We need a susceptor lift for our single-wafer CVD chambers, 150 and 200 mm. It bolts under the chamber, moves the susceptor's stem between loading and process height, and lets a fitter level the susceptor. Plan on 300 a year.

Give me at least 25 mm of stroke at 12 mm/s or better, in full steps of 0.02 mm or finer, once up and down a minute. The stem pulls toward the chamber with up to 150 N under vacuum, about 70 N vented, and must stay put with the power off. Levelling is done vented: 1.5 mm of shift each way on both axes, 1 degree of tilt each way, fine enough to set a 200 mm wafer within 0.2 mm edge to edge. Keep it inside 160 x 150 x 270 mm and, without the motor, under 3 kg, because one person holds it overhead. The air reaches 60 °C. It's a cleanroom, so nothing may flake, and motor vibration shouldn't reach the wafer.

The chamber floor has three M6 threads, at (-8, -68), (25, 36) and (-17.5, 36) mm from the stem axis. The stem is a 9.525 mm tube with leads coming out of its end. The tool brings a size 23 unipolar stepper, 41 mm long. It hangs inside your envelope from a plate on two 3 mm dowels 100.15 mm apart, and turns your 6.35 mm shaft end through a belt and coupling. There you get at least 200 full steps a turn, 0.36 N m at 300 rpm, 0.7 N m stalled and 0.03 N m of detent. Include the driver: 24 V supply, 2 A windings of 1.4 ohm, and a home signal. Our RF shield needs two insulated M4 fixings, 32 mm apart and 33 mm off the side. We have mills, lathes, sheet metal and assembly in house, and suppliers for castings, mouldings, extrusions, springs, finishing, boards and harnesses.

The designer's answer:

I draw the unit standing on the face that bolts to the chamber, so "up" here is down in the machine. The stem then pulls toward the foot with 150 N. A stalled motor is the harder case for the drive, and levelling is a separate case at 70 N.

**Stem and screw side by side**

The drive must hold with the power off. A ball screw of 2.5 mm lead would push back with about 150 × 2.5 / 2π × 0.9 = 54 N mm, against 30 N mm of detent, so it would need a brake. I take a sliding screw, 9.5 mm with a single 3.175 mm lead. One full step is 3.175 / 200 = 0.016 mm, and 300 rpm gives 15.9 mm/s.

Putting the screw in line with the stem would remove the offset load, but the screw could then start only above the raised carriage, at 91 mm instead of 53. That adds 38 mm to a 240 mm unit and breaks the 270 limit. It would also block the stem's leads. So the screw stands 19.7 mm behind the stem, and a guide takes the couple of 150 × 19.7 = 3 N m. Two round shafts would need two parallel bores through the carriage. One size 12 rail with a long block bolts to a milled face against a shoulder.

The nut is PTFE-filled acetal on a 303 screw. A spring pushes a second nut, keyed to the first by two tongues, away from it with 70 N. This takes up play and wear, and its drag is also what holds the load. The lead angle is 7.0 degrees at the 8.2 mm pitch diameter. At a friction of 0.1 the load alone would creep. With the second nut the thread holds down to about 0.06. Driving takes about (150 + 70) × 4.1 × tan 12.9° = 207 N mm.

Stalled on a stop, the screw can push with 0.7 to 0.95 kN, depending on the grease. A preloaded pair of 8 × 19 × 6 angular contact bearings, one in the column's shelf and one in the cap on it, takes this both ways; its static rating must still be checked. The screw's far end hangs free.

The carriage takes the tube 36.5 mm deep, against a shoulder, and clamps it. The load pulls the tube off that shoulder, so the clamp has to hold it. Four M4 screws at 0.7 N m give about 875 N each, and friction on both halves is 4 × 875 × 0.15 × 2 = 1.05 kN. The leads leave through a 7 mm hole and come out under the carriage's arm.

**Two sliding stages for level**

Three jacking screws under the foot would tilt the unit but not shift it. I stack two flat stages at right angles instead: base to tilt bracket, then bracket to column. In each, three dowels stand in three slots. The middle one is the pivot, and it carries the weight in a close slot. A spring at each outer dowel presses the stage against two adjusters. Turning both shifts the stem; turning one tilts it.

The first stage uses M6 × 0.75 screws with thumbwheels, acting 60 mm apart. The second uses M4 thumbscrews 91 mm apart. For 0.2 mm across 200 mm, these need 0.06 and 0.09 mm, or turns of 29 and 47 degrees. Each adjuster also takes a hexagon key.

The stem lies 48.6 mm from the first pivot. Vented, it asks 70 × 48.6 / 60 = 57 N of a spring. The springs give 125 N in the middle and 77 N at their slackest. The stem is in line with the second pivot, so its load hardly turns that stage. Once set, M5 screws on toothed washers clamp the plates, four in the first stage and three in the second.

The foot's 18 mm hole leaves 4.2 mm round the tube. The two shifts at full travel together use 3.9 mm. The brief's 1.5 mm and 1 degree on both axes at once use about 3.7 mm, because the foot lies 63.5 mm below the pivots.

**Motor, driver and heat**

The head is a U standing on four elastomer mounts, with the motor plate's dowels in its two walls. A 41 mm motor inside it clears the mounts' studs by 4.8 mm, and the screw's shaft end comes up beside it. The driver hangs on the head's side, so no driver wire crosses the lift or a levelling stage.

Each winding pair is fed through a 12 ohm resistor: 24 / 13.4 = 1.8 A. The two resistors make 78 W, but only while stepping and for 0.3 s after. Two strokes a minute average about 6 W. The finned sink has roughly 0.05 m² of surface, so I expect it to run 15 to 20 °C above the air. A thermostat that opens at 85 °C cuts the feed if steps never end. Near 80 °C the sink burns at a touch, so a hot-surface sign on the cover tells the fitter to let it cool first. The sign is an aluminium plate under two of the board's screws, with its print sealed in the anodising; a glued label could peel.

A flag on the carriage works an optical home switch. A pin in the shelf stops the carriage 11 mm beyond the switching point, and a screw in a stop bar stops it 19 mm the other way. Two PEI posts, tapped M4, carry the RF shield.

**Making 300 a year**

Castings would still need nearly every face machined. I mill base, bracket, column, head and carriage from 6061 stock; the column's inside corners are rounded to suit the cutters. Black anodising doesn't flake as paint can, and its seats are to be masked. Flat plates and covers are laser cut, with bends of one thickness inside radius. Screws, nuts, bushes and standoffs are turned. The sink is sawn from a catalogue extrusion, with the holes for the resistors and thermostat between its fins. Guide, bearings, mounts, switch, resistors, thermostat, connectors and sign are bought.

Assembly starts with bushes, wheels and adjusting screws in the base, then the bracket. The column is built up separately with guide, screw, bearings, carriage, nuts, stops and switch, and clamped on. Thumbscrews and springs follow, then mounts, head, adapter plate, the wired heat sink, and last the cover with its board and sign.

**Check against the brief**

- Stroke: met, 30 mm for the 25 asked.
- Speed: met, 15.9 mm/s at 150 N, where 12 would do. A dry thread (friction 0.2) needs about 330 of the 360 N mm, so grease is a service item.
- Step: met, 0.016 mm against 0.02.
- Once up and down a minute: the drive runs 2 × 30 / 15.9 = 3.8 s of it. The nut's wear at that duty must be worked out before release.
- Holding unpowered: not shown yet. The thread holds down to a friction of 0.06. At 0.05 about 13 N mm is left to the motor's detent of 30. To be tested with the chosen grease; if the load creeps, the nut spring must be stiffer.
- Shift: met, 3 mm and 2 mm each way, both over 1.5.
- Tilt: met, 1.9 degrees (2 / 60) and 1.26 degrees (2 / 91) with one adjuster turned 2 mm. At 1.5 mm of shift, 1 degree asks 1.5 + 45.5 × tan 1° = 2.3 mm of a thumbscrew, and its 18 mm of thread in 11.5 mm of bracket leaves over 3 mm each way. In the second stage's slots the pivot then uses 1.5 of 2.2 mm, the outer dowels 1.5 + 30 × tan 1° = 2.0 of 2.5 mm, and the clamp screws 2.3 of 3 mm.
- Level within 0.2 mm: the adjusters resolve it. Whether clamping disturbs it is to be tested.
- Size: met. It spans about 144 × 133 × 240 mm inside 160 × 150 × 270, and levelling adds less than 10 mm, most of it where tilt swings the top.
- Mass: met, about 2 kg of the 3 allowed. The aluminium is some 520 cm³, or 1.4 kg; in steel that alone would be 4.1 kg.
- 60 °C air: to be tested in the tool. By estimate the sink comes near 80 °C, only 5 °C below the thermostat. If that trips in normal work, the sink must grow.
- Flaking: frame anodised, stainless bare and still to be passivated. Particle count to be tested.
- Vibration: to be tested on the mounts.
- Driver: 1.8 A a winding from 24 V, inside the 2 A rating, with a home signal. To be tested with the motor.
- Motor, stem, floor and shield interfaces: met. The dowels are 100.15 mm apart and the clamp's bore is 9.525 mm. The floor holes lie within about 0.3 mm of the threads, which their clearance takes up. The M4 posts stand 32 mm apart and reach 33.3 mm off the side.

Some weak spots stay open. Under full vacuum load a spring is asked for 121 N, which it gives in the middle but not with the first stage shifted fully to the slack side, so levelling stays a vented job. A stall on the upper pin, 37.5 mm from the screw, puts 26 to 36 N m on the guide; that must be checked against the chosen guide's static rating. A dead lamp in the home switch reads as home, so the tool must see the signal drop on every stroke, which its builder has yet to confirm. The open screw and the sink rely on the tool's panels as a guard, and a fitter opens those to level. The sign warns of the heat, but nothing keeps the screw from turning under the fitter's hands. That I don't accept, and the need is missed: before release an interlock on the panels must cut the driver's 24 V. The panels are the tool's, so I have to settle with its builder which switch breaks the feed, and whether the fitter must move the lift while levelling. The model doesn't have the interlock. A closer guard would hold back the sink's air and eat into its 5 °C of margin, which is still to be tested.

design.py (build123d, millimetres) builds the pieces and their assembly, and ends with product, the parts list, where each made piece names the folder of its shop programs. Its other words: bodies: what moves as one, the first standing still; joins: how the copies of a body hold; joints: a tree, each at 0 in the pose drawn; stops: copies that meet at the end of a range; couples: gears, screws, belts and cables; followers: pushed along until they touch; springs: their two ends; order: each copy with the way it comes from, and how far; show: about six seconds of the product at work; stands: false if it is held, hung or bolted down; mounted: what a wall, door or bench holds; part_of: the larger machine; carries: the load of its use; yearly: how many are made in a year; spec: the ratings, loads, sizes and flows of such a product; harnesses: wires and cables with their ends, holds and runs, cut to length. Part 1 of 2:

FILE: design.py
"""Susceptor lift for a CVD chamber, without its motor. It stands on the face that bolts to the chamber."""
from math import cos, radians, sin, tan

from build123d import *


PX, NX, PY, NY, PZ, NZ = (1, 0, 0), (-1, 0, 0), (0, 1, 0), (0, -1, 0), (0, 0, 1), (0, 0, -1)
PITCH = {2.5: 0.45, 3: 0.5, 4: 0.7, 5: 0.8}
CLEAR = {2.5: 2.9, 3: 3.4, 4: 4.5, 5: 5.5}
PRESS = 0.02  # holes for dowels are reamed this much under
CENTRE = [(0, 2), (2 * tan(radians(30)), 0)]  # 60 degree centre hole in the lead screw
FINE = 0.75  # pitch of the M6 adjusting screws

# Axes
AXIS_X, STEM_Y, SCREW_Y = -34.5, 77.3, 97
STEM_D = 9.525  # mate: hollow bellows stem, 3/8 inch tube; the foot leaves it 4.2 all round, and levelling takes 3.9

# Base
PLATE, FOOT_T, FOOT_W, FOOT_L = 12.7, 9.5, 61.5, 120.6
UPRIGHT_W, UPRIGHT_H, UPRIGHT_CORNER = 77, 117.5, 2
FRONT_CORNER, REAR_CORNER = 13.5, 6
RELIEF_Y, RELIEF = (20, 100), 1
FOOT_HOLE = (-42.6, 9.6)  # mate: chamber floor, three M6 button-head screws on wide washers
FOOT_SLOTS = [(-9.5, 113, 122), (-52, 113, 58)]  # x, y, angle
POST_Y, POST_Z, POST_D, POST_L, POST_THREAD = 69.4, (71.7, 103.7), 9.5, 33.3, 9
WINDOW_Y, WINDOW_W, WINDOW_H = 47, 13.6, 32

# Levelling stages
PIVOT_Z, PIN_SPAN, CLAMP_NEAR, CLAMP_FAR = 63.5, 30, 16, 45.5
PIN_Z = (PIVOT_Z - PIN_SPAN, PIVOT_Z + PIN_SPAN)
NEAR_Z = (PIVOT_Z - CLAMP_NEAR, PIVOT_Z + CLAMP_NEAR)
FAR_Z = (PIVOT_Z - CLAMP_FAR, PIVOT_Z + CLAMP_FAR)
PIVOT_D, BASE_PIN_D, WEB_PIN_D = 6, 5, 4
PIN_L = 20
SLOT_L, SLOT_W, PIVOT_SLOT_W, CLAMP_SLOT_W = 12, 7, 6.1, 6.6
SEAT_DEPTH = 5.5
STRIP_T, STRIP_L = 3, 74
SPRING_D, SPRING_WIRE, SPRING_COILS, SPRING_FREE, SPRING_BORE = 10, 1.7, 8, 31, 10.4
WHEEL_D, WHEEL_T, SHANK_D, SHANK_L, ADJUSTER_L, ADJUSTER_FLAT = 19, 7, 5, 17, 12, 2
ADJUSTER_TIP, ADJUSTER_KEY, KEY_HOLE = 3, 2.5, 5.3  # a hexagon key reaches each adjusting screw from the rear of the upright
KNOB_Y, KNOB_D, KNOB_L, KNOB_SHANK, KNOB_THREAD = 33, 9.5, 12.7, 31.5, 18  # the heads are diamond-knurled
LEVEL = 2  # travel of one adjuster alone, both ways
SIDE_X = -PLATE / 2

# Tilt bracket
FLANGE_Y, FLANGE_T, FLANGE_REAR_T = (4, 40), 9.5, 11.5
BOTTOM_Z, FLANGE_TOP, WEB_TOP = 13.5, 116.5, 106
WEB_Y = 16
WEB_MID, COLUMN_Y = WEB_Y + PLATE / 2, WEB_Y + PLATE
SPRING_L = COLUMN_Y - BASE_PIN_D / 2 - STRIP_T
WEB_END = AXIS_X - WEB_PIN_D / 2 - SPRING_L - STRIP_T
BASE_CLAMPS = [(9.8, z) for z in FAR_Z] + [(COLUMN_Y, z) for z in NEAR_Z]
WEB_CLAMPS = [(-41.2, 81), (-54.8, 20.5), (AXIS_X, 20.5)]

# A bronze bush in the bridge between slot and window takes each adjusting screw; a pin through its groove holds it
BRIDGE_Y, BRIDGE_BORE, BRIDGE_GROOVE = (COLUMN_Y + SLOT_L / 2, WINDOW_Y - WINDOW_W / 2), 9.5, (8, 2.6)
BRIDGE_L, BRIDGE_PIN_D = BRIDGE_Y[1] - BRIDGE_Y[0], 2.5
BRIDGE_PINS = [(0, sum(BRIDGE_Y) / 2, z - 5.3) for z in PIN_Z]

# Column
SHELF_W, SHELF_END, SHELF_TOP, SHELF_LOW, SHELF_HIGH, SHELF_STEP = 58, 122, 132.5, 120, 124.5, 76
LEFT, RIGHT = AXIS_X - SHELF_W / 2, AXIS_X + SHELF_W / 2
COLUMN_EDGE, RAIL_Y, NECK_R = -27.5, COLUMN_Y + PLATE, 5
ROOT_R = 6.5  # under the shelf
RAIL_Z, RAIL_L, RAIL_W, BLOCK_W = 19.5, 90, 12, 27  # size 12 miniature guide
RAIL_SHOULDER, BLOCK_SHOULDER = 1.5, 2  # rail and block are pushed against these, on their -x sides
RAIL_SCREWS = [(AXIS_X, RAIL_Y, RAIL_Z + 7.5 + 25 * i) for i in range(4)]
STOP_PIN_Y = 59.5  # upper stop
BEARING_D, BEARING_W, BEARING_Z, JOURNAL_D = 19, 6, 126.5, 8
CAP_D, CAP_TOP, CAP_GAP, CAP_CIRCLE, LIP_D = 28, 140, 0.5, 11.8, 16
CAP_SEAT_D, CAP_SEAT = 29, 1.5  # the cap reaches down over the lower bearing, which centres it
SLEEVE_D, SLEEVE_BORE, SLEEVE_L, COLLAR_D = 11, 8.1, 3, 10.5
LOCK_AF, LOCK_H = 14, 6.5
UP, DOWN = 7, 23  # stroke to each side of the place drawn, which is 4 above the home switch's edge

# Lead screw and nut: 3/8 inch, 8 threads to the inch, of a shallow Acme form
SCREW_D, LEAD, THREAD_DEPTH, FLANK = 9.5, 3.175, 1.3, 14.5
SCREW_END, THREAD_TOP, STUB_Z, STUB_TOP = 53, 119.5, 151, 161
STUB_D = 6.35  # mate: 1/4 inch shaft coupling
NUT_D, NUT_L, NUT_FLANGE, NUT_R, NUT_SIDE, NUT_CIRCLE = 14, 16, 4.8, 15.9, 10.5, 12.7
# A spring pushes a second nut, keyed to the first by two tongues, away from it with 70 N: it takes up backlash and wear
PRELOAD_L, PRELOAD_COLLAR, PRELOAD_GAP, TONGUE_W, TONGUE_H = 9, 2, 0.5, 4, 3
NUT_SPRING_D, NUT_SPRING_WIRE, NUT_SPRING_COILS, NUT_SPRING_FREE = 18, 1.8, 4, 28.7

# Carriage
CARRIAGE_W, CARRIAGE_Y, BACK_Y, SPLIT_Y = 32, RAIL_Y + 13, 67.4, STEM_Y - 0.2
CARRIAGE_SIDE = AXIS_X + CARRIAGE_W / 2
CLAMP_Z, CLAMP_T, MOUTH_D = (41.5, 84), 9.8, 12
STEM_END, STEM_RELIEF, LEADS_D = 78, (15, 5, 5.5), 7  # the stem butts on a shoulder, which lets its leads pass
LEADS_TIE = (CARRIAGE_SIDE - CARRIAGE_W, 61, 94)  # they leave sideways under the arm, and are tied here
ARM_Z, ARM_END, BLOCK_Z = (97.3, 106), 112.5, 78
BLOCK_SCREWS = [(AXIS_X + dx, BACK_Y, BLOCK_Z + dz) for dx in (-10, 10) for dz in (-10, 10)]  # mate: size 12 guide block, 20 x 20
STEM_SCREWS = [(AXIS_X + dx, z) for dx in (-12, 12) for z in (48.5, 77)]
STEM_SEAT_Y = 84.6
FLAG_T, FLAG_SCREWS = 1, [(86, 101.5), (95, 101.5)]
BAR_X, BAR_Y, BAR_Z, BAR_FOOT = (LEFT, LEFT + 11), (95, 110), 61.5, 6
BAR_SCREWS = [(LEFT + 5.5, 98.5), (LEFT + 7.5, 106.5)]  # as far in from the bar's heel as a driver has room beside the bearing cap
STOP_SCREW, BAR_TOE = (-47.5, 105.5), (5.5, 9.5)  # the cut corner of the foot lets the nuts out for service
SENSOR_X, SENSOR_Z, SENSOR_EARS, SENSOR_PLATE = CARRIAGE_SIDE + FLAG_T / 2, 112, 19, 3
FLAG_LOW = SENSOR_Z - UP - 2  # the flag stays in the beam up to the stop pin
SENSOR_PLATE_SCREWS = [(SENSOR_X + dx, 128) for dx in (-8, 8)]

# Head
MOUNT_D, MOUNT_H = 16, 8
MOUNT_STUD, MOUNT_SEAT_D, MOUNT_SEAT = 10, 11, 2.5  # M4 studs, and counterbores for their nuts
MOUNTS = [(AXIS_X + dx, y) for dx in (-20.3, 20.3) for y in (40, 80)]
# The tool's size 23 stepper, 41 long at most, hangs in the channel at y = 50 under the motor plate. Above the plate a 2 to 1 belt
# turns a shaft over the screw, and a flexible coupling joins that to the stub
HEAD_Y, HEAD_Z, HEAD_WALL = (12, 118.5), (SHELF_TOP + MOUNT_H, 196.3), 6.35
WALL_Y = (HEAD_Y[0] + HEAD_WALL / 2, HEAD_Y[1] - HEAD_WALL / 2)
PORT_D, PORT_Z, TIE_SPAN, TIE_Z = 40.5, 171, 24, 180.3
SPACER_D, SPACER_L = 9.5, 3.2
ADAPTER_SCREWS = [(y, z) for y in WALL_Y for z in (144.3, 193)]

# Driver
ADAPTER_X, ADAPTER_T, ADAPTER_Y, ADAPTER_Z = RIGHT + SPACER_L, 2.5, (10, 124), (137.2, 203.3)
STANDOFF_L, DRIVER_Y, DRIVER_W = 18, 67, 120.6
DRIVER_ENDS = (DRIVER_Y - DRIVER_W / 2, DRIVER_Y + DRIVER_W / 2)
STANDOFFS = [(DRIVER_Y + dy, z) for dy in (-51.8, 51.8) for z in (157, 185.5)]
SINK_X, SINK_T, SINK_Z = ADAPTER_X + ADAPTER_T + STANDOFF_L, 3.2, (141, 208.5)
FINS, FIN_PITCH, FIN_T, FIN_H = 15, 6.6, 1.4, 16.2
RESISTOR_Y, RESISTOR_Z, RESISTOR_FEET = DRIVER_Y - 1.5 * FIN_PITCH, (155.5, 184), [(-19.8, 10.7), (19.8, -10.7)]
RESISTOR_SCREWS = [(RESISTOR_Y + dy, z + dz) for z in RESISTOR_Z for dy, dz in RESISTOR_FEET]
THERMOSTAT, THERMOSTAT_EARS, THERMOSTAT_H = (DRIVER_Y + 5.5 * FIN_PITCH, 171), 24, 11  # it cuts the resistors off if the steps never end
THERMOSTAT_SCREWS = [(THERMOSTAT[0], THERMOSTAT[1] + side * THERMOSTAT_EARS / 2) for side in (-1, 1)]
BRACKET_T, BRACKET_Z, BRACKET_REACH = 1.5, (200.5, 240), -23.3
BRACKET_SCREWS = [(DRIVER_Y + dy, 204) for dy in (-53, 53)]
SOCKET, SOCKET_CUT, BUSH, BUSH_D = (22.5, 219.5), (16, 16), (50.5, 222), 19
COVER_T, COVER_X, COVER_LOW_X, COVER_STEP, COVER_LIP, COVER_Z = 1.2, 66.5, 40.6, 78.5, 7, (136.3, 202.6)
COVER_ROWS = (150.5, 193.5)
LONG_POSTS = [(DRIVER_Y - 54, z) for z in COVER_ROWS]
SHORT_POSTS = [(DRIVER_Y + 54, z) for z in COVER_ROWS]
HEX_AF, STUD_L = 6.35, 6.5
STUD_WASHER = 0.8  # a spring washer locks each stud and takes up its thread relief; 0.2 N m
STANDOFF_THREAD, HEX_THREAD = 6.5, 7.2
LONG_L, SHORT_L = (x - COVER_T - SINK_X - SINK_T - STUD_WASHER for x in (COVER_X, COVER_LOW_X))
PLUG, PLUG_CUT = (34.3, 164.3), (21, 20.4)
VENT_X, VENT_Y, VENT_Z = (COVER_LOW_X - COVER_T, 42), (COVER_STEP - COVER_T, 85.5), (153, 194)
BOARD_T, BOARD_GAP, BOARD_Y, BOARD_Z = 1.6, 5, (22, 76.8), (145.5, 200.5)
BOARD_X = COVER_X - COVER_T - BOARD_GAP - BOARD_T
BOARD_SCREWS = [(y, z) for y in (27.5, 72) for z in COVER_ROWS]
SIGN_T, SIGN_Y, SIGN_Z = 0.5, (48, 75.5), (147, 197)  # hot-surface sign, held by the two board screws beside the cover's step
POWER_Z, POWER_REACH = (163, 184), 12.2  # two TO-220 packages stand on the board and cool on the cover's step
POWER_X = BOARD_X - POWER_REACH
POWER_Y, LEAD_HOLE = COVER_STEP - COVER_T - 2.75, 1.6  # the holes pass the shoulders of their leads
HEADER, HEADER_WAYS, HEADER_PITCH = (53, 196.5), 9, 2.5  # mate: JST XH side-entry header, its mouth up

# Wiring
SOCKET_PITCH, SOCKET_BACK = 4.2, 8.7
LUG_H, LUG_REACH, TAB_REACH = 8, 33, 14  # solder lugs of the resistors and tabs of the thermostat
SENSOR_MOUTH, SENSOR_PLUG = (7.5, -7), (5.2, 4.4, 3.1)  # mate: JST GH plug, 3 ways
TIE_SLOT, TIE_BAR, TIE_SLOTS_Y = (5.5, 3), 3.3, (72, 92)  # ties pass these slots and go round the adapter plate's top edge
TIE_NECK, TIE_HORNS = (5, 7), (10, 3)  # a T on the sensor plate takes the last tie before the switch
LEAD_MOUNT_TURN = 55  # the rear tie mount that carries the switch's lead
LOOP = [(42.5, 34.5, 205), (46, 30, 204), (53, 27.5, 204), (59, 29, 207.5), (58, 31, 212), (51, 33, 213), (44, 36, 213), (39, 40, 214.5), (34, 45, 220.5), (29.5, 49, 226),
        (23, BUSH[0], 226), (14, BUSH[0], 222)]  # the service loop, from the board's plug into the bushing
BRANCH = [(1.5, 45, 221), (1.5, 29, 222)]  # to the motor socket
LOOP_TIES, LOOP_D, BRANCH_D = [(4, 180), (7, 90), (10, 35)], 4.1, 3  # stretch and the angle of the tie's head; the ties close on nine wires and on four


def ring(radius, angles, centre=(0, 0)):
    return [(centre[0] + radius * cos(radians(a)), centre[1] + radius * sin(radians(a))) for a in angles]


CAP_SCREWS = ring(CAP_CIRCLE, (90, 210, 330), (AXIS_X, SCREW_Y))
NUT_SCREWS = ring(NUT_CIRCLE, (90, 210, 330), (AXIS_X, SCREW_Y))
ON_FLOOR = (Align.CENTER, Align.CENTER, Align.MIN)


def at(point, way=PZ, turn=0):
    """A place at the point, with its z axis along the way."""
    return Plane(point, x_dir=PY if way[0] else PX, z_dir=way).location * Rot(0, 0, turn)


def on_stretch(ends, turn):
    """A place midway between two points, with its z axis through them."""
    a, b = map(Vector, ends)
    return Plane((a + b) / 2, x_dir=(b - a).cross(Vector(PZ)), z_dir=b - a).location * Rot(0, 0, turn)


def block(xs, ys, zs, mode=Mode.ADD):
    with Locations((sum(xs) / 2, sum(ys) / 2, sum(zs) / 2)):
        Box(*(abs(b - a) for a, b in (xs, ys, zs)), mode=mode)


def bore(mouths, way, d, depth, mode=Mode.SUBTRACT):
    with Locations(*[at(mouth, way) for mouth in mouths]):
        Cylinder(d / 2, depth, align=ON_FLOOR, mode=mode)


def blind_tap(mouths, way, d, depth):
    """A thread, and its pilot hole 2.5 pitches deeper."""
    bore(mouths, way, d, depth)
    bore(mouths, way, d - PITCH[d], depth + 2.5 * PITCH[d])


def countersink(mouths, way, d, thickness):
    bore(mouths, way, CLEAR[d], thickness)
    with Locations(*[at(mouth, way) for mouth in mouths]):
        Cone(1.12 * d + 0.05, 0, 1.12 * d + 0.05, align=ON_FLOOR, mode=Mode.SUBTRACT)


def turned(outline):
    """A round piece from its (radius, z) outline."""
    with BuildPart() as piece:
        with BuildSketch(Plane.XZ):
            Polygon(*outline, align=None)
        revolve(axis=Axis.Z)
    return piece.part


def sleeve_outline(outer, inner, length, edge=0.3):
    return [(inner / 2, 0), (outer / 2 - edge, 0), (outer / 2, edge), (outer / 2, length - edge), (outer / 2 - edge, length), (inner / 2, length)]


# ---------------------------------------------------------------- frame and levelling stages

def make_base():
    with BuildPart() as base:
        with BuildSketch() as foot:
            Polygon((0, 0), (0, FOOT_L), (-FOOT_W, FOOT_L), (-FOOT_W, 0), align=None)
            chamfer(foot.vertices().group_by(Axis.Y)[-1], REAR_CORNER)
            chamfer(foot.vertices().group_by(Axis.Y)[0].sort_by(Axis.X)[0], FRONT_CORNER)
            for x, y, angle in FOOT_SLOTS:
                with Locations((x, y)):
                    SlotOverall(9.5, CLAMP_SLOT_W, rotation=angle, mode=Mode.SUBTRACT)
        extrude(amount=FOOT_T, dir=PZ)
        with BuildSketch(Plane.YZ) as upright:
            Rectangle(UPRIGHT_W, UPRIGHT_H, align=Align.MIN)
            chamfer(upright.vertices().group_by(Axis.Y)[-1], UPRIGHT_CORNER)
        extrude(amount=-PLATE)
        block((-FOOT_W, 0), RELIEF_Y, (0, RELIEF), Mode.SUBTRACT)
        bore([(*FOOT_HOLE, 0)], PZ, 9.5, FOOT_T)
        bore([(AXIS_X, STEM_Y, 0)], PZ, 18, FOOT_T)
        with BuildSketch(Plane.YZ):  # slots for pins, clamp screws, thumbscrews and wheels
            with Locations((COLUMN_Y, PIVOT_Z)):
                SlotOverall(SLOT_L, PIVOT_SLOT_W)
            with Locations(*[(COLUMN_Y, z) for z in PIN_Z], *[(KNOB_Y, z) for z in FAR_Z]):
                SlotOverall(SLOT_L, SLOT_W)
            with Locations(*BASE_CLAMPS):
                SlotOverall(SLOT_L - 1, CLAMP_SLOT_W)
            with Locations(*[(WINDOW_Y, z) for z in PIN_Z]):
                SlotOverall(WINDOW_H, WINDOW_W, rotation=90)
        extrude(amount=-PLATE, mode=Mode.SUBTRACT)
        with BuildSketch(Plane.YZ):
            with Locations(*BASE_CLAMPS):
                SlotOverall(17.5, 13)
        extrude(amount=-SEAT_DEPTH, mode=Mode.SUBTRACT)
        block((-PLATE, 0), (0, STRIP_T), (PIVOT_Z - STRIP_L / 2 - 0.2, PIVOT_Z + STRIP_L / 2 + 0.2), Mode.SUBTRACT)
        blind_tap([(SIDE_X, STRIP_T, z) for z in NEAR_Z], PY, 4, 9)
        adjusters = [(SIDE_X, 0, z) for z in PIN_Z]
        bore(adjusters, PY, SPRING_BORE, COLUMN_Y + 1.5)
        bore(adjusters, PY, BRIDGE_BORE, WINDOW_Y)
        bore(adjusters, PY, KEY_HOLE, UPRIGHT_W)
        bore([(0, POST_Y, z) for z in POST_Z], NX, CLEAR[4], PLATE)
        bore([(-PLATE, POST_Y, z) for z in POST_Z], PX, 8, 4.5)  # counterbores for the posts' screws
        bore(BRIDGE_PINS, NX, BRIDGE_PIN_D - PRESS, PLATE)
    return base.part


def make_tilt_bracket():
    with BuildPart() as bracket:
        block((-PLATE - FLANGE_T, -PLATE), FLANGE_Y, (BOTTOM_Z, FLANGE_TOP))
        block((-PLATE - FLANGE_REAR_T, -PLATE), (WEB_Y, FLANGE_Y[1]), (BOTTOM_Z, FLANGE_TOP))
        block((WEB_END, -PLATE), (WEB_Y, COLUMN_Y), (BOTTOM_Z, WEB_TOP))
        with BuildSketch(Plane.XZ.offset(-WEB_Y)):
            with Locations((AXIS_X + 0.8, PIVOT_Z)):
                SlotOverall(SLOT_L, PIVOT_SLOT_W)
            with Locations(*[(AXIS_X + 1.5, z) for z in PIN_Z]):
                SlotOverall(SLOT_L, SLOT_W)
            with Locations(*WEB_CLAMPS):
                SlotOverall(SLOT_L - 1, CLAMP_SLOT_W)
        extrude(amount=-PLATE, mode=Mode.SUBTRACT)
        block((WEB_END, WEB_END + STRIP_T), (WEB_Y, COLUMN_Y), (PIVOT_Z - STRIP_L / 2 - 0.2, PIVOT_Z + STRIP_L / 2 + 0.2), Mode.SUBTRACT)
        bore([(WEB_END, WEB_MID, z) for z in PIN_Z], PX, SPRING_BORE, AXIS_X + 1 - WEB_END)
        blind_tap([(WEB_END + STRIP_T, WEB_MID, z) for z in NEAR_Z], PX, 4, 9)
        bore([(-PLATE, y, z) for y, z in BASE_CLAMPS if y < WEB_Y], NX, 5, FLANGE_T)
        blind_tap([(-PLATE, y, z) for y, z in BASE_CLAMPS if y > WEB_Y], NX, 5, 8.5)
        bore([(-PLATE, KNOB_Y, z) for z in FAR_Z], NX, 4, FLANGE_REAR_T)
        for d, rows in ((PIVOT_D, [PIVOT_Z]), (BASE_PIN_D, PIN_Z)):
            bore([(-PLATE, COLUMN_Y, z) for z in rows], NX, d - PRESS, PIN_L - PLATE + 0.5)
            bore([(-PLATE, COLUMN_Y, z) for z in rows], NX, d - 0.2, PIN_L - PLATE + 1.5)
    return bracket.part


def make_column():
    with BuildPart() as column:
        for back, width in ((RAIL_Y, SHELF_W), (RAIL_Y + RAIL_SHOULDER, (SHELF_W - RAIL_W) / 2)):
            with BuildSketch(Plane.YZ.offset(LEFT)) as side:
                Polygon((COLUMN_Y, BOTTOM_Z), (back, BOTTOM_Z), (back, SHELF_LOW), (SHELF_STEP, SHELF_LOW), (SHELF_STEP + 8, SHELF_HIGH),
                        (SHELF_END, SHELF_HIGH), (SHELF_END, SHELF_TOP), (COLUMN_Y, SHELF_TOP), align=None)
                fillet([side.vertices().sort_by_distance(p)[0] for p in ((back, SHELF_LOW, 0), (SHELF_STEP + 8, SHELF_HIGH, 0))], ROOT_R)
            extrude(amount=width)
        with BuildSketch(Plane.XZ):  # room for the bracket and the base
            with Locations((COLUMN_EDGE, SHELF_LOW)):
                RectangleRounded(SHELF_W, SHELF_LOW, NECK_R, align=(Align.MIN, Align.MAX))
        extrude(amount=-SHELF_STEP, mode=Mode.SUBTRACT)
        bore([(AXIS_X, COLUMN_Y, PIVOT_Z)], PY, PIVOT_D - PRESS, PLATE)
        bore([(AXIS_X, COLUMN_Y, z) for z in PIN_Z], PY, WEB_PIN_D - PRESS, PLATE)
        bore([(x, COLUMN_Y, z) for x, z in WEB_CLAMPS], PY, 5, PLATE + RAIL_SHOULDER)
        blind_tap(RAIL_SCREWS, NY, 3, 7)
        bore([(AXIS_X, STOP_PIN_Y, SHELF_TOP)], NZ, BASE_PIN_D - PRESS, SHELF_TOP - SHELF_LOW)
        bore([(AXIS_X, SCREW_Y, SHELF_TOP)], NZ, CAP_SEAT_D, CAP_SEAT)
        bore([(AXIS_X, SCREW_Y, SHELF_TOP)], NZ, BEARING_D, SHELF_TOP - BEARING_Z)
        bore([(AXIS_X, SCREW_Y, SHELF_TOP)], NZ, LIP_D, PLATE)
        bore([(x, y, SHELF_TOP) for x, y in CAP_SCREWS], NZ, CLEAR[2.5], PLATE)
        bore([(x, y, SHELF_TOP) for x, y in MOUNTS if y > SHELF_STEP], NZ, 4, PLATE)
        blind_tap([(x, y, SHELF_TOP) for x, y in MOUNTS if y < SHELF_STEP], NZ, 4, MOUNT_STUD + 1.5)
        bore([(x, y, SHELF_TOP) for x, y in BAR_SCREWS], NZ, CLEAR[3], PLATE)
        bore([(x, y, SHELF_TOP) for x, y in BAR_SCREWS], NZ, 6, 3.5)
        blind_tap([(x, SHELF_END, z) for x, z in SENSOR_PLATE_SCREWS], NY, 3, 6.5)
    return column.part


def make_spring_strip():
    with BuildPart() as strip:
        Box(PLATE, STRIP_L, STRIP_T, align=ON_FLOOR)
        bore([(0, y, 0) for y in (-PIN_SPAN, PIN_SPAN)], PZ, 4.2, STRIP_T)
        countersink([(0, y, STRIP_T) for y in (-CLAMP_NEAR, CLAMP_NEAR)], NZ, 4, STRIP_T)
    return strip.part


def coil(outer, wire, length):
    with BuildPart() as spring:
        Cylinder(outer / 2, length, align=ON_FLOOR)
        Hole(outer / 2 - wire)
    return spring.part


def make_spring():
    return coil(SPRING_D, SPRING_WIRE, SPRING_L)


BUSH_OD = BRIDGE_BORE + 0.03
BUSH_GROOVE = [(BRIDGE_L + side * BRIDGE_GROOVE[1]) / 2 for side in (-1, 1)]


def make_adjuster_bush():
    with BuildPart() as bush:
        add(turned(sleeve_outline(BUSH_OD, 6, BRIDGE_L)))
        with BuildSketch(Plane.XY.offset(BUSH_GROOVE[0])):
            Circle(BUSH_OD)
            Circle(BRIDGE_GROOVE[0] / 2, mode=Mode.SUBTRACT)
        extrude(amount=BRIDGE_GROOVE[1], mode=Mode.SUBTRACT)
    return bush.part


SOCKET_AF, SOCKET_DEPTH = 3, 3.5


def key_socket(top, across):
    """A broached hexagon, and its pilot hole 1 deeper."""
    with BuildSketch(Plane.XY.offset(top), mode=Mode.PRIVATE) as hexagon:
        RegularPolygon(across / 2, 6, major_radius=False)
    extrude(hexagon.sketch, -SOCKET_DEPTH, mode=Mode.SUBTRACT)
    bore([(0, 0, top)], NZ, across, SOCKET_DEPTH + 1)


ADJUSTER = [(0, 0), (ADJUSTER_TIP / 2, 0), (3, 3 - ADJUSTER_TIP / 2), (3, ADJUSTER_L), (SHANK_D / 2 - 0.02, ADJUSTER_L), (SHANK_D / 2 - 0.02, ADJUSTER_L + SHANK_L - 0.4),
            (SHANK_D / 2 - 0.42, ADJUSTER_L + SHANK_L), (0, ADJUSTER_L + SHANK_L)]


def make_adjusting_screw():
    with BuildPart() as screw:
        add(turned(ADJUSTER))
        block((ADJUSTER_FLAT, 3), (-3, 3), (ADJUSTER_L + 1, ADJUSTER_L + WHEEL_T - 1), Mode.SUBTRACT)  # flat for the set screw
        key_socket(ADJUSTER_L + SHANK_L, ADJUSTER_KEY)
    return screw.part


def make_thumbwheel():
    with BuildPart() as wheel:
        add(turned(sleeve_outline(WHEEL_D, SHANK_D, WHEEL_T, 0.5)))
        bore([(0, 0, WHEEL_T / 2)], PX, 3, WHEEL_D)
    return wheel.part


THUMBSCREW = [(0, -KNOB_SHANK), (1.6, -KNOB_SHANK), (2, 0.4 - KNOB_SHANK), (2, 0), (KNOB_D / 2 - 0.5, 0), (KNOB_D / 2, 0.5),
              (KNOB_D / 2, KNOB_L - 0.5), (KNOB_D / 2 - 0.5, KNOB_L), (0, KNOB_L)]


def make_thumbscrew():
    with BuildPart() as screw:
        add(turned(THUMBSCREW))
        key_socket(KNOB_L, SOCKET_AF)
    return screw.part


def make_post():
    with BuildPart() as post:
        add(turned(sleeve_outline(POST_D, 0, POST_L, 0.4)))
        blind_tap([(0, 0, 0)], PZ, 4, POST_THREAD)
        blind_tap([(0, 0, POST_L)], NZ, 4, POST_THREAD)  # mate: M4 screws of the tool's shield
    return post.part


# ---------------------------------------------------------------- lift drive

def thread_turn(radius, z, width, depth):
    """One turn of a 29 degree groove, as wide as given at the radius, and so deep toward the axis (outward, if negative)."""
    out = 0.2 if depth > 0 else -0.2
    mouth, root = width / 2 + 0.2 * tan(radians(FLANK)), width / 2 - abs(depth) * tan(radians(FLANK))
    with BuildPart() as groove:
        with BuildSketch(Plane.XZ):
            Polygon((radius + out, z - mouth), (radius + out, z + mouth), (radius - depth, z + root), (radius - depth, z - root), align=None)
        sweep(path=Helix(LEAD, LEAD, radius, center=(0, 0, z)), is_frenet=True)
    return groove.part


LOCK_Z = BEARING_Z + 2 * BEARING_W + SLEEVE_L
ROOT_D = SCREW_D - 2 * THREAD_DEPTH
GROOVE_W = 1.95  # at the crest
LEAD_SCREW = [*[(r, z + SCREW_END) for r, z in CENTRE], (ROOT_D / 2 - 0.1, SCREW_END), (SCREW_D / 2, SCREW_END + 1.4), (SCREW_D / 2, THREAD_TOP), (ROOT_D / 2 - 0.1, THREAD_TOP),
              (ROOT_D / 2 - 0.1, BEARING_Z - 2), (COLLAR_D / 2, BEARING_Z - 2), (COLLAR_D / 2, BEARING_Z), (JOURNAL_D / 2, BEARING_Z),
              (JOURNAL_D / 2, STUB_Z - 0.8), (STUB_D / 2, STUB_Z), (STUB_D / 2, STUB_TOP - 0.3), (STUB_D / 2 - 0.3, STUB_TOP), (0, STUB_TOP)]
STUB_FLAT = STUB_D / 2 - 0.6


def make_lead_screw():
    groove = thread_turn(SCREW_D / 2, SCREW_END - LEAD, GROOVE_W, THREAD_DEPTH)
    with BuildPart() as screw:
        add(turned(LEAD_SCREW))
        for i in range(round((THREAD_TOP - SCREW_END) / LEAD) + 2):
            add(Pos(0, 0, i * LEAD) * groove, mode=Mode.SUBTRACT)
        block((-STUB_D, STUB_D), (-STUB_D, -STUB_FLAT), (STUB_Z, STUB_TOP), Mode.SUBTRACT)
    return screw.part


NUT_Z = ARM_Z[0] - NUT_FLANGE
NUT_BORE, NUT_DEPTH, NUT_MOUTH = 7.2, 1.3, 10.2
NUT_GROOVE_W = 1.9  # at the bore: 0.08 of play, which the spring takes up
PRELOAD_Z = NUT_Z + NUT_L + PRELOAD_GAP - TONGUE_H
NUT_SPRING_L = PRELOAD_Z + PRELOAD_L - PRELOAD_COLLAR - ARM_Z[0]
NUT_PHASE, PRELOAD_PHASE = ((SCREW_END + LEAD / 2 - z) % LEAD for z in (NUT_Z, PRELOAD_Z))
PRELOAD_NUT = [(0, 0), (NUT_D / 2, 0), (NUT_D / 2, PRELOAD_L - PRELOAD_COLLAR), (NUT_SPRING_D / 2, PRELOAD_L - PRELOAD_COLLAR), (NUT_SPRING_D / 2, PRELOAD_L), (0, PRELOAD_L)]


def threaded(blank, length, phase):
    groove = thread_turn(NUT_BORE / 2, phase - 2 * LEAD, NUT_GROOVE_W, -NUT_DEPTH)
    with BuildPart() as nut:
        add(blank)
        bore([(0, 0, 0)], PZ, NUT_BORE, length)
        for i in range(round(length / LEAD) + 3):
            add(Pos(0, 0, i * LEAD) * groove, mode=Mode.SUBTRACT)
        with Locations(at((0, 0, 0), PZ), at((0, 0, length), NZ)):
            Cone(NUT_MOUTH / 2, 0, NUT_MOUTH / 2, align=ON_FLOOR, mode=Mode.SUBTRACT)
    return nut.part


def make_nut():
    with BuildPart() as nut:
        with BuildSketch():
            Circle(NUT_R)
            RegularPolygon(NUT_SIDE, 3, major_radius=False, rotation=90, mode=Mode.INTERSECT)
        extrude(amount=NUT_FLANGE)
        Cylinder(NUT_D / 2, NUT_L, align=ON_FLOOR)
        with Locations((0, 0, NUT_L - TONGUE_H)):
            Box(NUT_D, TONGUE_W + 0.1, TONGUE_H, align=ON_FLOOR, mode=Mode.SUBTRACT)
        bore([(x - AXIS_X, y - SCREW_Y, 0) for x, y in NUT_SCREWS], PZ, CLEAR[2.5], NUT_FLANGE)
    return threaded(nut.part, NUT_L, NUT_PHASE)


def make_preload_nut():
    with BuildPart() as nut:
        add(turned(PRELOAD_NUT))
        for side in (-1, 1):
            block((-NUT_D, NUT_D), (side * TONGUE_W / 2, side * NUT_D), (0, TONGUE_H), Mode.SUBTRACT)
    return threaded(nut.part, PRELOAD_L, PRELOAD_PHASE)


def make_nut_spring():
    return coil(NUT_SPRING_D, NUT_SPRING_WIRE, NUT_SPRING_L)


CAP_Z = SHELF_TOP - CAP_SEAT + CAP_GAP
CAP_H, CAP_RECESS, CAP_BORE = CAP_TOP - CAP_Z, BEARING_Z + 2 * BEARING_W - CAP_Z, BEARING_D + 0.02


def make_bearing_cap():
    with BuildPart() as cap:
        add(turned(sleeve_outline(CAP_D, LIP_D, CAP_H)))
        bore([(0, 0, 0)], PZ, CAP_BORE, CAP_RECESS)
        bore([(x - AXIS_X, y - SCREW_Y, 0) for x, y in CAP_SCREWS], PZ, 2.5, CAP_H)
    return cap.part


def make_bearing_sleeve():
    return turned(sleeve_outline(SLEEVE_D, SLEEVE_BORE, SLEEVE_L, 0.2))


def make_carriage():
    sides = (CARRIAGE_SIDE - CARRIAGE_W, CARRIAGE_SIDE)
    with BuildPart() as carriage:
        block(sides, (CARRIAGE_Y, BACK_Y), (CLAMP_Z[0], ARM_Z[1]))
        block(sides, (BACK_Y, ARM_END), ARM_Z)
        block(sides, (BACK_Y, SPLIT_Y), CLAMP_Z)
        block((sides[0], AXIS_X - BLOCK_W / 2), (CARRIAGE_Y - BLOCK_SHOULDER, CARRIAGE_Y), (CLAMP_Z[0], ARM_Z[1]))
        bore([(AXIS_X, STEM_Y, CLAMP_Z[0])], PZ, STEM_D, STEM_END - CLAMP_Z[0])
        with BuildSketch(Plane.XZ.offset(-STEM_Y)), Locations((AXIS_X, STEM_END - STEM_RELIEF[1] / 2)):
            SlotOverall(*STEM_RELIEF[:2])
        extrude(amount=STEM_RELIEF[2], mode=Mode.SUBTRACT)
        bore([(AXIS_X, STEM_Y, STEM_END)], PZ, LEADS_D, CLAMP_Z[1] - STEM_END)
        with Locations((AXIS_X, STEM_Y, CLAMP_Z[1])):
            Sphere(MOUTH_D / 2, mode=Mode.SUBTRACT)
        bore([(AXIS_X, STEM_Y, ARM_Z[0])], PZ, 15, PLATE)
        bore([(AXIS_X, SCREW_Y, ARM_Z[0])], PZ, NUT_SPRING_D + 1, PLATE)
        bore([(x, y, ARM_Z[0]) for x, y in NUT_SCREWS], PZ, 2.5, PLATE)
        bore(BLOCK_SCREWS, NY, CLEAR[3], BACK_Y - CARRIAGE_Y)
        bore([point for point in BLOCK_SCREWS if point[2] < CLAMP_Z[1]], PY, 6, SPLIT_Y - BACK_Y)
        blind_tap([LEADS_TIE], PX, 3, 7)
        blind_tap([(x, SPLIT_Y, z) for x, z in STEM_SCREWS], NY, 4, 10)
        bore([(CARRIAGE_SIDE, y, z) for y, z in FLAG_SCREWS[1:]], NX, 2.5, 9)
        blind_tap([(CARRIAGE_SIDE, y, z) for y, z in FLAG_SCREWS[:1]], NX, 2.5, 5.5)
    return carriage.part


CLAMP_AXIS_Y = 2 * SPLIT_Y - STEM_Y  # drawn shut, 0.4 under the stem; 0.7 N m on each screw grips the stem with 1000 N


def make_stem_clamp():
    with BuildPart() as clamp:
        block((CARRIAGE_SIDE - CARRIAGE_W, CARRIAGE_SIDE), (SPLIT_Y, SPLIT_Y + CLAMP_T), CLAMP_Z)
        bore([(AXIS_X, CLAMP_AXIS_Y, CLAMP_Z[0])], PZ, STEM_D, CLAMP_Z[1] - CLAMP_Z[0])
        with Locations((AXIS_X, CLAMP_AXIS_Y, CLAMP_Z[1])):
            Sphere(MOUTH_D / 2, mode=Mode.SUBTRACT)
        bore([(x, SPLIT_Y, z) for x, z in STEM_SCREWS], PY, CLEAR[4], CLAMP_T)
        with BuildSketch(Plane.XZ.offset(-STEM_SEAT_Y)):  # screw seats, open to the sides
            with Locations(*[(x + (4 if x > AXIS_X else -4), z) for x, z in STEM_SCREWS]):
                SlotCenterToCenter(8, 7.6)
        extrude(amount=-CLAMP_T, mode=Mode.SUBTRACT)
    return clamp.part


def make_stop_bar():
    with BuildPart() as bar:
        block(BAR_X, BAR_Y, (BAR_Z, SHELF_HIGH))
        toe = STOP_SCREW[0] + 4
        with BuildSketch(Plane.XY.offset(BAR_Z)):
            Polygon((LEFT, BAR_Y[0]), (toe - BAR_TOE[0], BAR_Y[0]), (toe, BAR_Y[0] + BAR_TOE[1]), (toe, BAR_Y[1]), (LEFT, BAR_Y[1]), align=None)
        extrude(amount=BAR_FOOT)
        blind_tap([(x, y, SHELF_HIGH) for x, y in BAR_SCREWS], NZ, 3, 7)
        bore([(*STOP_SCREW, BAR_Z)], PZ, 3, BAR_FOOT)
    return bar.part


def make_flag():
    """Flat in the product's y and z."""
    with BuildPart() as flag:
        with BuildSketch() as outline:
            Polygon((82, ARM_Z[0]), (ARM_END, ARM_Z[0]), (ARM_END, FLAG_LOW), (119, FLAG_LOW), (119, SENSOR_Z + 4), (108.5, SENSOR_Z + 4), (108.5, 107), (82, 107), align=None)
            fillet(outline.vertices(), 0.5)
            with Locations(*FLAG_SCREWS):
                Circle(CLEAR[2.5] / 2, mode=Mode.SUBTRACT)
        extrude(amount=FLAG_T)
    return flag.part


def make_sensor_plate():
    """Flat in the product's x and z."""
    with BuildPart() as plate:
        with BuildSketch() as outline:
            with Locations((SENSOR_X, SHELF_TOP)):
                RectangleRounded(25, 25, 1, align=(Align.CENTER, Align.MAX))
                Rectangle(*TIE_NECK, align=(Align.CENTER, Align.MIN))
            with Locations((SENSOR_X, SHELF_TOP + TIE_NECK[1])):
                Rectangle(*TIE_HORNS, align=(Align.CENTER, Align.MIN))
            fillet(outline.vertices().filter_by_position(Axis.X, SENSOR_X - TIE_HORNS[0], SENSOR_X + TIE_HORNS[0]), 1)
            with Locations((SENSOR_X, SENSOR_Z)):
                RectangleRounded(7, 17, 1, mode=Mode.SUBTRACT)  # the switch's socket passes here
        extrude(amount=SENSOR_PLATE)
        bore([(x, z, 0) for x, z in SENSOR_PLATE_SCREWS], PZ, CLEAR[3], SENSOR_PLATE)
        bore([(SENSOR_X + s * SENSOR_EARS / 2, SENSOR_Z, 0) for s in (-1, 1)], PZ, 2.5, SENSOR_PLATE)
    return plate.part


def make_head():
    with BuildPart() as head:
        block((LEFT, RIGHT), HEAD_Y, HEAD_Z)
        block((LEFT, RIGHT), (HEAD_Y[0] + HEAD_WALL, HEAD_Y[1] - HEAD_WALL), (HEAD_Z[0] + HEAD_WALL, HEAD_Z[1]), Mode.SUBTRACT)
        bore([(AXIS_X, HEAD_Y[0], PORT_Z)], PY, PORT_D, HEAD_Y[1])
        bore([(AXIS_X + dx, HEAD_Y[0], TIE_Z) for dx in (-TIE_SPAN, TIE_SPAN)], PY, 3, HEAD_Y[1])
        bore([(AXIS_X, SCREW_Y, HEAD_Z[0])], PZ, CAP_D + 2, HEAD_WALL)
        bore([(x, y, HEAD_Z[0]) for x, y in MOUNTS], PZ, CLEAR[4], HEAD_WALL)
        bore([(x, y, HEAD_Z[0] + HEAD_WALL) for x, y in MOUNTS], NZ, MOUNT_SEAT_D, MOUNT_SEAT)
        bore([(AXIS_X, y, HEAD_Z[1]) for y in WALL_Y], NZ, 3 - PRESS, 8)  # mate: motor plate, on two 3 mm dowels
        blind_tap([(AXIS_X + dx, y, HEAD_Z[1]) for dx in (-16, 16) for y in WALL_Y], NZ, 3, 6)  # and four M3 screws
        blind_tap([(RIGHT, y, z) for y, z in ADAPTER_SCREWS], NX, 2.5, 7.2)
    return head.part


# ---------------------------------------------------------------- driver

def make_spacer():
    return turned(sleeve_outline(SPACER_D, CLEAR[2.5], SPACER_L, 0.2))


def make_adapter_plate():
    """Flat in the product's y and z."""
    with BuildPart() as plate:
        with BuildSketch() as outline:
            with Locations((ADAPTER_Y[0], ADAPTER_Z[0])):
                Rectangle(ADAPTER_Y[1] - ADAPTER_Y[0], ADAPTER_Z[1] - ADAPTER_Z[0], align=Align.MIN)
            chamfer(outline.vertices(), 3.3)
            with Locations(*[(y, ADAPTER_Z[1] - TIE_BAR - TIE_SLOT[1] / 2) for y in TIE_SLOTS_Y]):
                SlotOverall(*TIE_SLOT, mode=Mode.SUBTRACT)
        extrude(amount=ADAPTER_T)
        bore([(y, z, 0) for y, z in ADAPTER_SCREWS], PZ, CLEAR[2.5], ADAPTER_T)
        countersink([(y, z, 0) for y, z in STANDOFFS], PZ, 2.5, ADAPTER_T)
    return plate.part


def make_round_standoff():
    with BuildPart() as standoff:
        add(turned(sleeve_outline(SPACER_D, 0, STANDOFF_L, 0.2)))
        blind_tap([(0, 0, 0)], PZ, 2.5, STANDOFF_THREAD)
        blind_tap([(0, 0, STANDOFF_L)], NZ, 2.5, STANDOFF_THREAD)
    return standoff.part


def hex_standoff(length):
    with BuildPart() as standoff:
        with BuildSketch():
            RegularPolygon(HEX_AF / 2, 6, major_radius=False)
        extrude(amount=length)
        add(turned(STUD))
        blind_tap([(0, 0, length)], NZ, 2.5, HEX_THREAD)
    return standoff.part


STUD = [(0, -STUD_L), (1.1, -STUD_L), (1.5, 0.4 - STUD_L), (1.5, -1), (1.15, -1), (1.15, 0), (0, 0)]


def make_long_standoff():
    return hex_standoff(LONG_L)


def make_short_standoff():
    return hex_standoff(SHORT_L)


def make_heat_sink():
    with BuildPart() as sink:
        with BuildSketch(Plane.XY.offset(SINK_Z[0])):
            with Locations((SINK_X, DRIVER_Y)):
                Rectangle(SINK_T, DRIVER_W, align=(Align.MIN, Align.CENTER))
            with Locations((SINK_X + SINK_T + FIN_H, DRIVER_Y)), GridLocations(0, FIN_PITCH, 1, FINS):
                RectangleRounded(FIN_H + 1, FIN_T, 0.5, align=(Align.MAX, Align.CENTER))
        extrude(amount=SINK_Z[1] - SINK_Z[0])
        bore([(SINK_X, y, z) for y, z in STANDOFFS], PX, CLEAR[2.5], SINK_T)
        bore([(SINK_X, y, z) for y, z in RESISTOR_SCREWS + THERMOSTAT_SCREWS + BRACKET_SCREWS], PX, 2.5, SINK_T)
        bore([(SINK_X, y, z) for y, z in LONG_POSTS + SHORT_POSTS], PX, 3, SINK_T)
    return sink.part


def bent_section(corners, thickness):
    """The section of a sheet, from the corners of its middle line; the inside radius is one thickness."""
    with BuildSketch() as section:
        with BuildLine():
            FilletPolyline(*corners, radius=1.5 * thickness)
        trace(line_width=thickness)
    return section.sketch

def make_connector_bracket():
    half = BRACKET_T / 2
    section = bent_section([(SINK_X - half, BRACKET_Z[0]), (SINK_X - half, BRACKET_Z[1] - half), (BRACKET_REACH, BRACKET_Z[1] - half)], BRACKET_T)
    with BuildPart() as bracket:
        with BuildSketch(Plane.XZ.offset(-DRIVER_ENDS[0])):
            add(section)
        extrude(amount=DRIVER_W, dir=PY)
        with BuildSketch(Plane.YZ.offset(SINK_X)):
            with Locations(SOCKET):
                Rectangle(*SOCKET_CUT)
            with Locations(BUSH):
                Circle(BUSH_D / 2)
            with Locations(*BRACKET_SCREWS):
                Circle(CLEAR[2.5] / 2)
        extrude(amount=-BRACKET_T, mode=Mode.SUBTRACT)
    return bracket.part


COVER_LINE = [(x - COVER_T / 2, y) for x, y in (
    (COVER_X - COVER_LIP + COVER_T / 2, DRIVER_ENDS[0] + COVER_T / 2), (COVER_X, DRIVER_ENDS[0] + COVER_T / 2), (COVER_X, COVER_STEP - COVER_T / 2),
    (COVER_LOW_X, COVER_STEP - COVER_T / 2), (COVER_LOW_X, DRIVER_ENDS[1] - COVER_T / 2), (COVER_LOW_X - COVER_LIP + COVER_T / 2, DRIVER_ENDS[1] - COVER_T / 2))]


def make_cover():
    section = bent_section(COVER_LINE, COVER_T)
    with BuildPart() as cover:
        with BuildSketch(Plane.XY.offset(COVER_Z[0])):
            add(section)
        extrude(amount=COVER_Z[1] - COVER_Z[0], dir=PZ)
        bore([(COVER_X, y, z) for y, z in LONG_POSTS + BOARD_SCREWS], NX, CLEAR[2.5], COVER_T)
        bore([(COVER_LOW_X, y, z) for y, z in SHORT_POSTS], NX, CLEAR[2.5], COVER_T)
        bore([(POWER_X, COVER_STEP, z) for z in POWER_Z], NY, CLEAR[2.5], COVER_T)
        with BuildSketch(Plane.YZ.offset(COVER_X)):
            with Locations(PLUG):
                Rectangle(*PLUG_CUT)
        extrude(amount=-COVER_T, mode=Mode.SUBTRACT)
        block(VENT_X, VENT_Y, VENT_Z, Mode.SUBTRACT)
    return cover.part


def on_board(y, z):
    """The board's parts face the heat sink: its x is the product's -y."""
    return BOARD_Y[1] - y, z - BOARD_Z[0]


BOARD_SIZE = on_board(BOARD_Y[0], BOARD_Z[1])


def make_board():
    with BuildPart() as board:
        Box(*BOARD_SIZE, BOARD_T, align=Align.MIN)
        bore([(*on_board(y, z), 0) for y, z in BOARD_SCREWS], PZ, 2.7, BOARD_T)
        bore([(*on_board(POWER_Y, z + dz), 0) for z in POWER_Z for dz in (-2.54, 0, 2.54)], PZ, LEAD_HOLE, BOARD_T)
    return board.part


# ---------------------------------------------------------------- bought parts

def with_socket(part, top, across, depth):
    with BuildPart() as screw:
        add(part)
        with BuildSketch(Plane.XY.offset(top)):
            RegularPolygon(across / 2, 6, major_radius=False)
        extrude(amount=-depth, mode=Mode.SUBTRACT)
    return screw.part


def shank(d, length):
    return [(0, -length), (0.38 * d, -length), (d / 2, 0.12 * d - length)]


def cap_screw(d, length):
    r, key = {2.5: (2.25, 2), 3: (2.75, 2.5), 4: (3.5, 3), 5: (4.25, 4)}[d]
    return with_socket(turned(shank(d, length) + [(d / 2, 0), (r, 0), (r, 0.9 * d), (r - 0.09 * d, d), (0, d)]), d, key, 0.55 * d)


def flat_screw(d, length):
    return with_socket(turned(shank(d, length) + [(d / 2, -0.62 * d), (1.12 * d, 0), (0, 0)]), 0, 0.625 * d, 0.44 * d)


def make_set_screw():
    return with_socket(turned(shank(3, 6) + [(1.5, 0), (0, 0)]), 0, 1.5, 2.3)


def make_pan_screw():
    with BuildPart() as screw:
        add(turned(shank(3, 8) + [(1.5, 0), (2.8, 0), (2.8, 2.4), (0, 2.4)]))
        fillet(screw.edges().sort_by(Axis.Z)[-1], 1.25)
        block((-1.5, 1.5), (-0.35, 0.35), (1, 2.4), Mode.SUBTRACT)
        block((-0.35, 0.35), (-1.5, 1.5), (1, 2.4), Mode.SUBTRACT)
    return screw.part


def washer(inner, outer, thickness):
    return turned([(inner / 2, 0), (outer / 2, 0), (outer / 2, thickness), (inner / 2, thickness)])


def make_toothed_washer():
    with BuildPart() as lock:
        add(washer(5.3, 10, 0.6))
        with PolarLocations(5, 10):
            Box(1.8, 1.2, 2, mode=Mode.SUBTRACT)
    return lock.part


def hex_nut(d, across, height, collar=0):
    with BuildPart() as nut:
        with BuildSketch():
            RegularPolygon(across / 2, 6, major_radius=False)
        extrude(amount=height)
        if collar:
            Cylinder(0.45 * across, height + collar, align=ON_FLOOR)
        bore([(0, 0, 0)], PZ, d, height + collar)
    return nut.part


def dowel(d, length):
    return turned(sleeve_outline(d, 0, length, d / 10))


def make_guide_rail():
    with BuildPart() as rail:
        block((-RAIL_W / 2, RAIL_W / 2), (0, 8), (0, RAIL_L))
        for side in (-1, 1):
            block((5 * side, 6 * side), (4.5, 6.5), (0, RAIL_L), Mode.SUBTRACT)
        seats = [(0, 8, z - RAIL_Z) for _, _, z in RAIL_SCREWS]
        bore(seats, NY, 3.5, 8)
        bore(seats, NY, 6, 4.5)
    return rail.part


def make_guide_block():
    with BuildPart() as slider:
        block((-BLOCK_W / 2, BLOCK_W / 2), (3, 13), (-22.7, 22.7))
        block((-6.03, 6.03), (3, 8.5), (-22.7, 22.7), Mode.SUBTRACT)
        for side in (-1, 1):
            block((5.03 * side, 6.5 * side), (4.53, 6.47), (-22.7, 22.7))
        bore([(x - AXIS_X, 13, z - BLOCK_Z) for x, _, z in BLOCK_SCREWS], NY, 3, 3.5)
    return slider.part


def make_isolator():
    with BuildPart() as mount:
        Cylinder(MOUNT_D / 2, MOUNT_H, align=ON_FLOOR)
        bore([(0, 0, -MOUNT_STUD)], PZ, 4, MOUNT_H + 2 * MOUNT_STUD, Mode.ADD)
    return mount.part


def make_tie_mount():
    with BuildPart() as mount:
        Box(14.5, 9.5, 5.5, align=ON_FLOOR)
        fillet(mount.edges().filter_by(Axis.Z), 0.8)
        block((-4, 4), (-5, 5), (2, 5.5), Mode.SUBTRACT)
        block((-8, 8), (-2.6, 2.6), (2, 4), Mode.SUBTRACT)
        bore([(0, 0, 0)], PZ, CLEAR[3], 2)
    return mount.part


def cable_tie(d):
    """Drawn tight round a bundle along z, its head toward +x."""
    with BuildPart() as tie:
        Cylinder(d / 2 + 1, 2.5)
        block((d / 2 + 0.2, d / 2 + 4), (-2.3, 2.3), (-2.3, 2.3))
        fillet(tie.edges().group_by(Axis.X)[-1], 0.8)
        Hole(d / 2)
    return tie.part


def make_home_switch():
    """Slotted optical switch on z = 0, its fork up and its socket down."""
    with BuildPart() as switch:
        Box(25, 6.4, 2.5, align=ON_FLOOR)
        Box(13.4, 6.4, 8.5, align=ON_FLOOR)
        block((-2.5, 2.5), (-4, 4), (2, 9), Mode.SUBTRACT)
        block((-3, 3), (-6, SENSOR_MOUTH[0]), (-10.5, 0))
        with Locations(at((0, *SENSOR_MOUTH), NY, 90)):
            Box(*SENSOR_PLUG, align=ON_FLOOR, mode=Mode.SUBTRACT)
        bore([(s * SENSOR_EARS / 2, 0, 0) for s in (-1, 1)], PZ, 3, 2.5)
    return switch.part


def make_resistor():
    """The ribbed housing of a 50 W wirewound resistor, along x on z = 0."""
    with BuildPart() as housing:
        with BuildSketch(Plane.YZ):
            with Locations((0, LUG_H)):
                Circle(7.2)
                with PolarLocations(7.2, 13, start_angle=-18, angular_range=216, endpoint=True):
                    RegularPolygon(1, 3)
            Rectangle(14, 4, align=(Align.CENTER, Align.MIN))
        extrude(amount=24.5, both=True)
        for x, y in RESISTOR_FEET:
            block((x - 4.7, x + 4.7), (0, -y * 1.33), (0, 2.4))
        bore([(x, -y, 0) for x, y in RESISTOR_FEET], PZ, 3.2, 2.4)
        bore([(-25, 0, LUG_H)], PX, 11.5, 50)
    return housing.part


def make_resistor_core():
    with BuildPart() as core:
        bore([(-25, 0, LUG_H)], PX, 11.5, 50, Mode.ADD)
        bore([(-LUG_REACH, 0, LUG_H)], PX, 2, 2 * LUG_REACH, Mode.ADD)
    return core.part


def make_thermostat():
    """A half-inch snap disc on z = 0, its ears along y and its tabs along x."""
    with BuildPart() as thermostat:
        with BuildSketch():
            SlotCenterToCenter(THERMOSTAT_EARS, 7, rotation=90)
        extrude(amount=0.8)
        Cylinder(8, THERMOSTAT_H, align=ON_FLOOR)
        for side in (-1, 1):
            block((4 * side, TAB_REACH * side), (-2.4, 2.4), (THERMOSTAT_H - 0.8, THERMOSTAT_H))  # mate: 4.8 x 0.8 quick-connect
        bore([(0, side * THERMOSTAT_EARS / 2, 0) for side in (-1, 1)], PZ, 3.2, 0.8)
    return thermostat.part


def make_motor_socket():
    """Nine ways at 4.2 pitch; z = 0 is the front of the panel."""
    with BuildPart() as socket:
        block((-7.2, 7.2), (-7, 7), (-SOCKET_BACK, 14))
        block((-7.85, 7.85), (-7.85, 7.85), (-BRACKET_T, 0))
        block((-9, 9), (-8.8, 8.8), (-BRACKET_T - 1.5, -BRACKET_T))
        with BuildSketch(Plane.XZ):  # panel barbs
            Polygon((-8.6, 0), (8.6, 0), (7.2, 5.5), (-7.2, 5.5), align=None)
        barbs = extrude(amount=2.8, mode=Mode.PRIVATE)
        with Locations((0, -1.5, 0), (0, 4.3, 0)):
            add(barbs)
        for side in (-1, 1):  # latch and key
            block((-4.8, 4.8), (7 * side, 8.4 * side), (0, 3))
            block((-4.8, 4.8), (7.6 * side, 8.4 * side), (3, 12.8))
        with Locations((0, 0, 14), at((0, 0, -SOCKET_BACK), NZ)), GridLocations(SOCKET_PITCH, SOCKET_PITCH, 3, 3):
            Hole(1.5, 10)  # the crimp contacts go in from the back
    return socket.part


def make_supply_plug():
    """Six ways at 4.2 pitch, on the board at z = 0."""
    with BuildPart() as plug:
        Box(13, 17, 16.3, align=ON_FLOOR)
        block((-5, 5), (-7, 7), (4, 17), Mode.SUBTRACT)
        for side in (-1, 1):
            block((6.5 * side, 10 * side), (-3.7, 3.7), (6, 8))
            block((8.5 * side, 10 * side), (-3.7, 3.7), (6, 13))
        with GridLocations(SOCKET_PITCH, SOCKET_PITCH, 2, 3):
            Cylinder(0.6, 12, align=ON_FLOOR)
    return plug.part


def make_bushing():
    r = BUSH_D / 2
    return turned([(r - 2, 1.5), (r - 2, -10.5), (r - 0.3, -10.5), (r + 0.4, -BRACKET_T), (r - 0.05, -BRACKET_T), (r - 0.05, 0), (r + 1, 0), (r + 1, 1.5)])
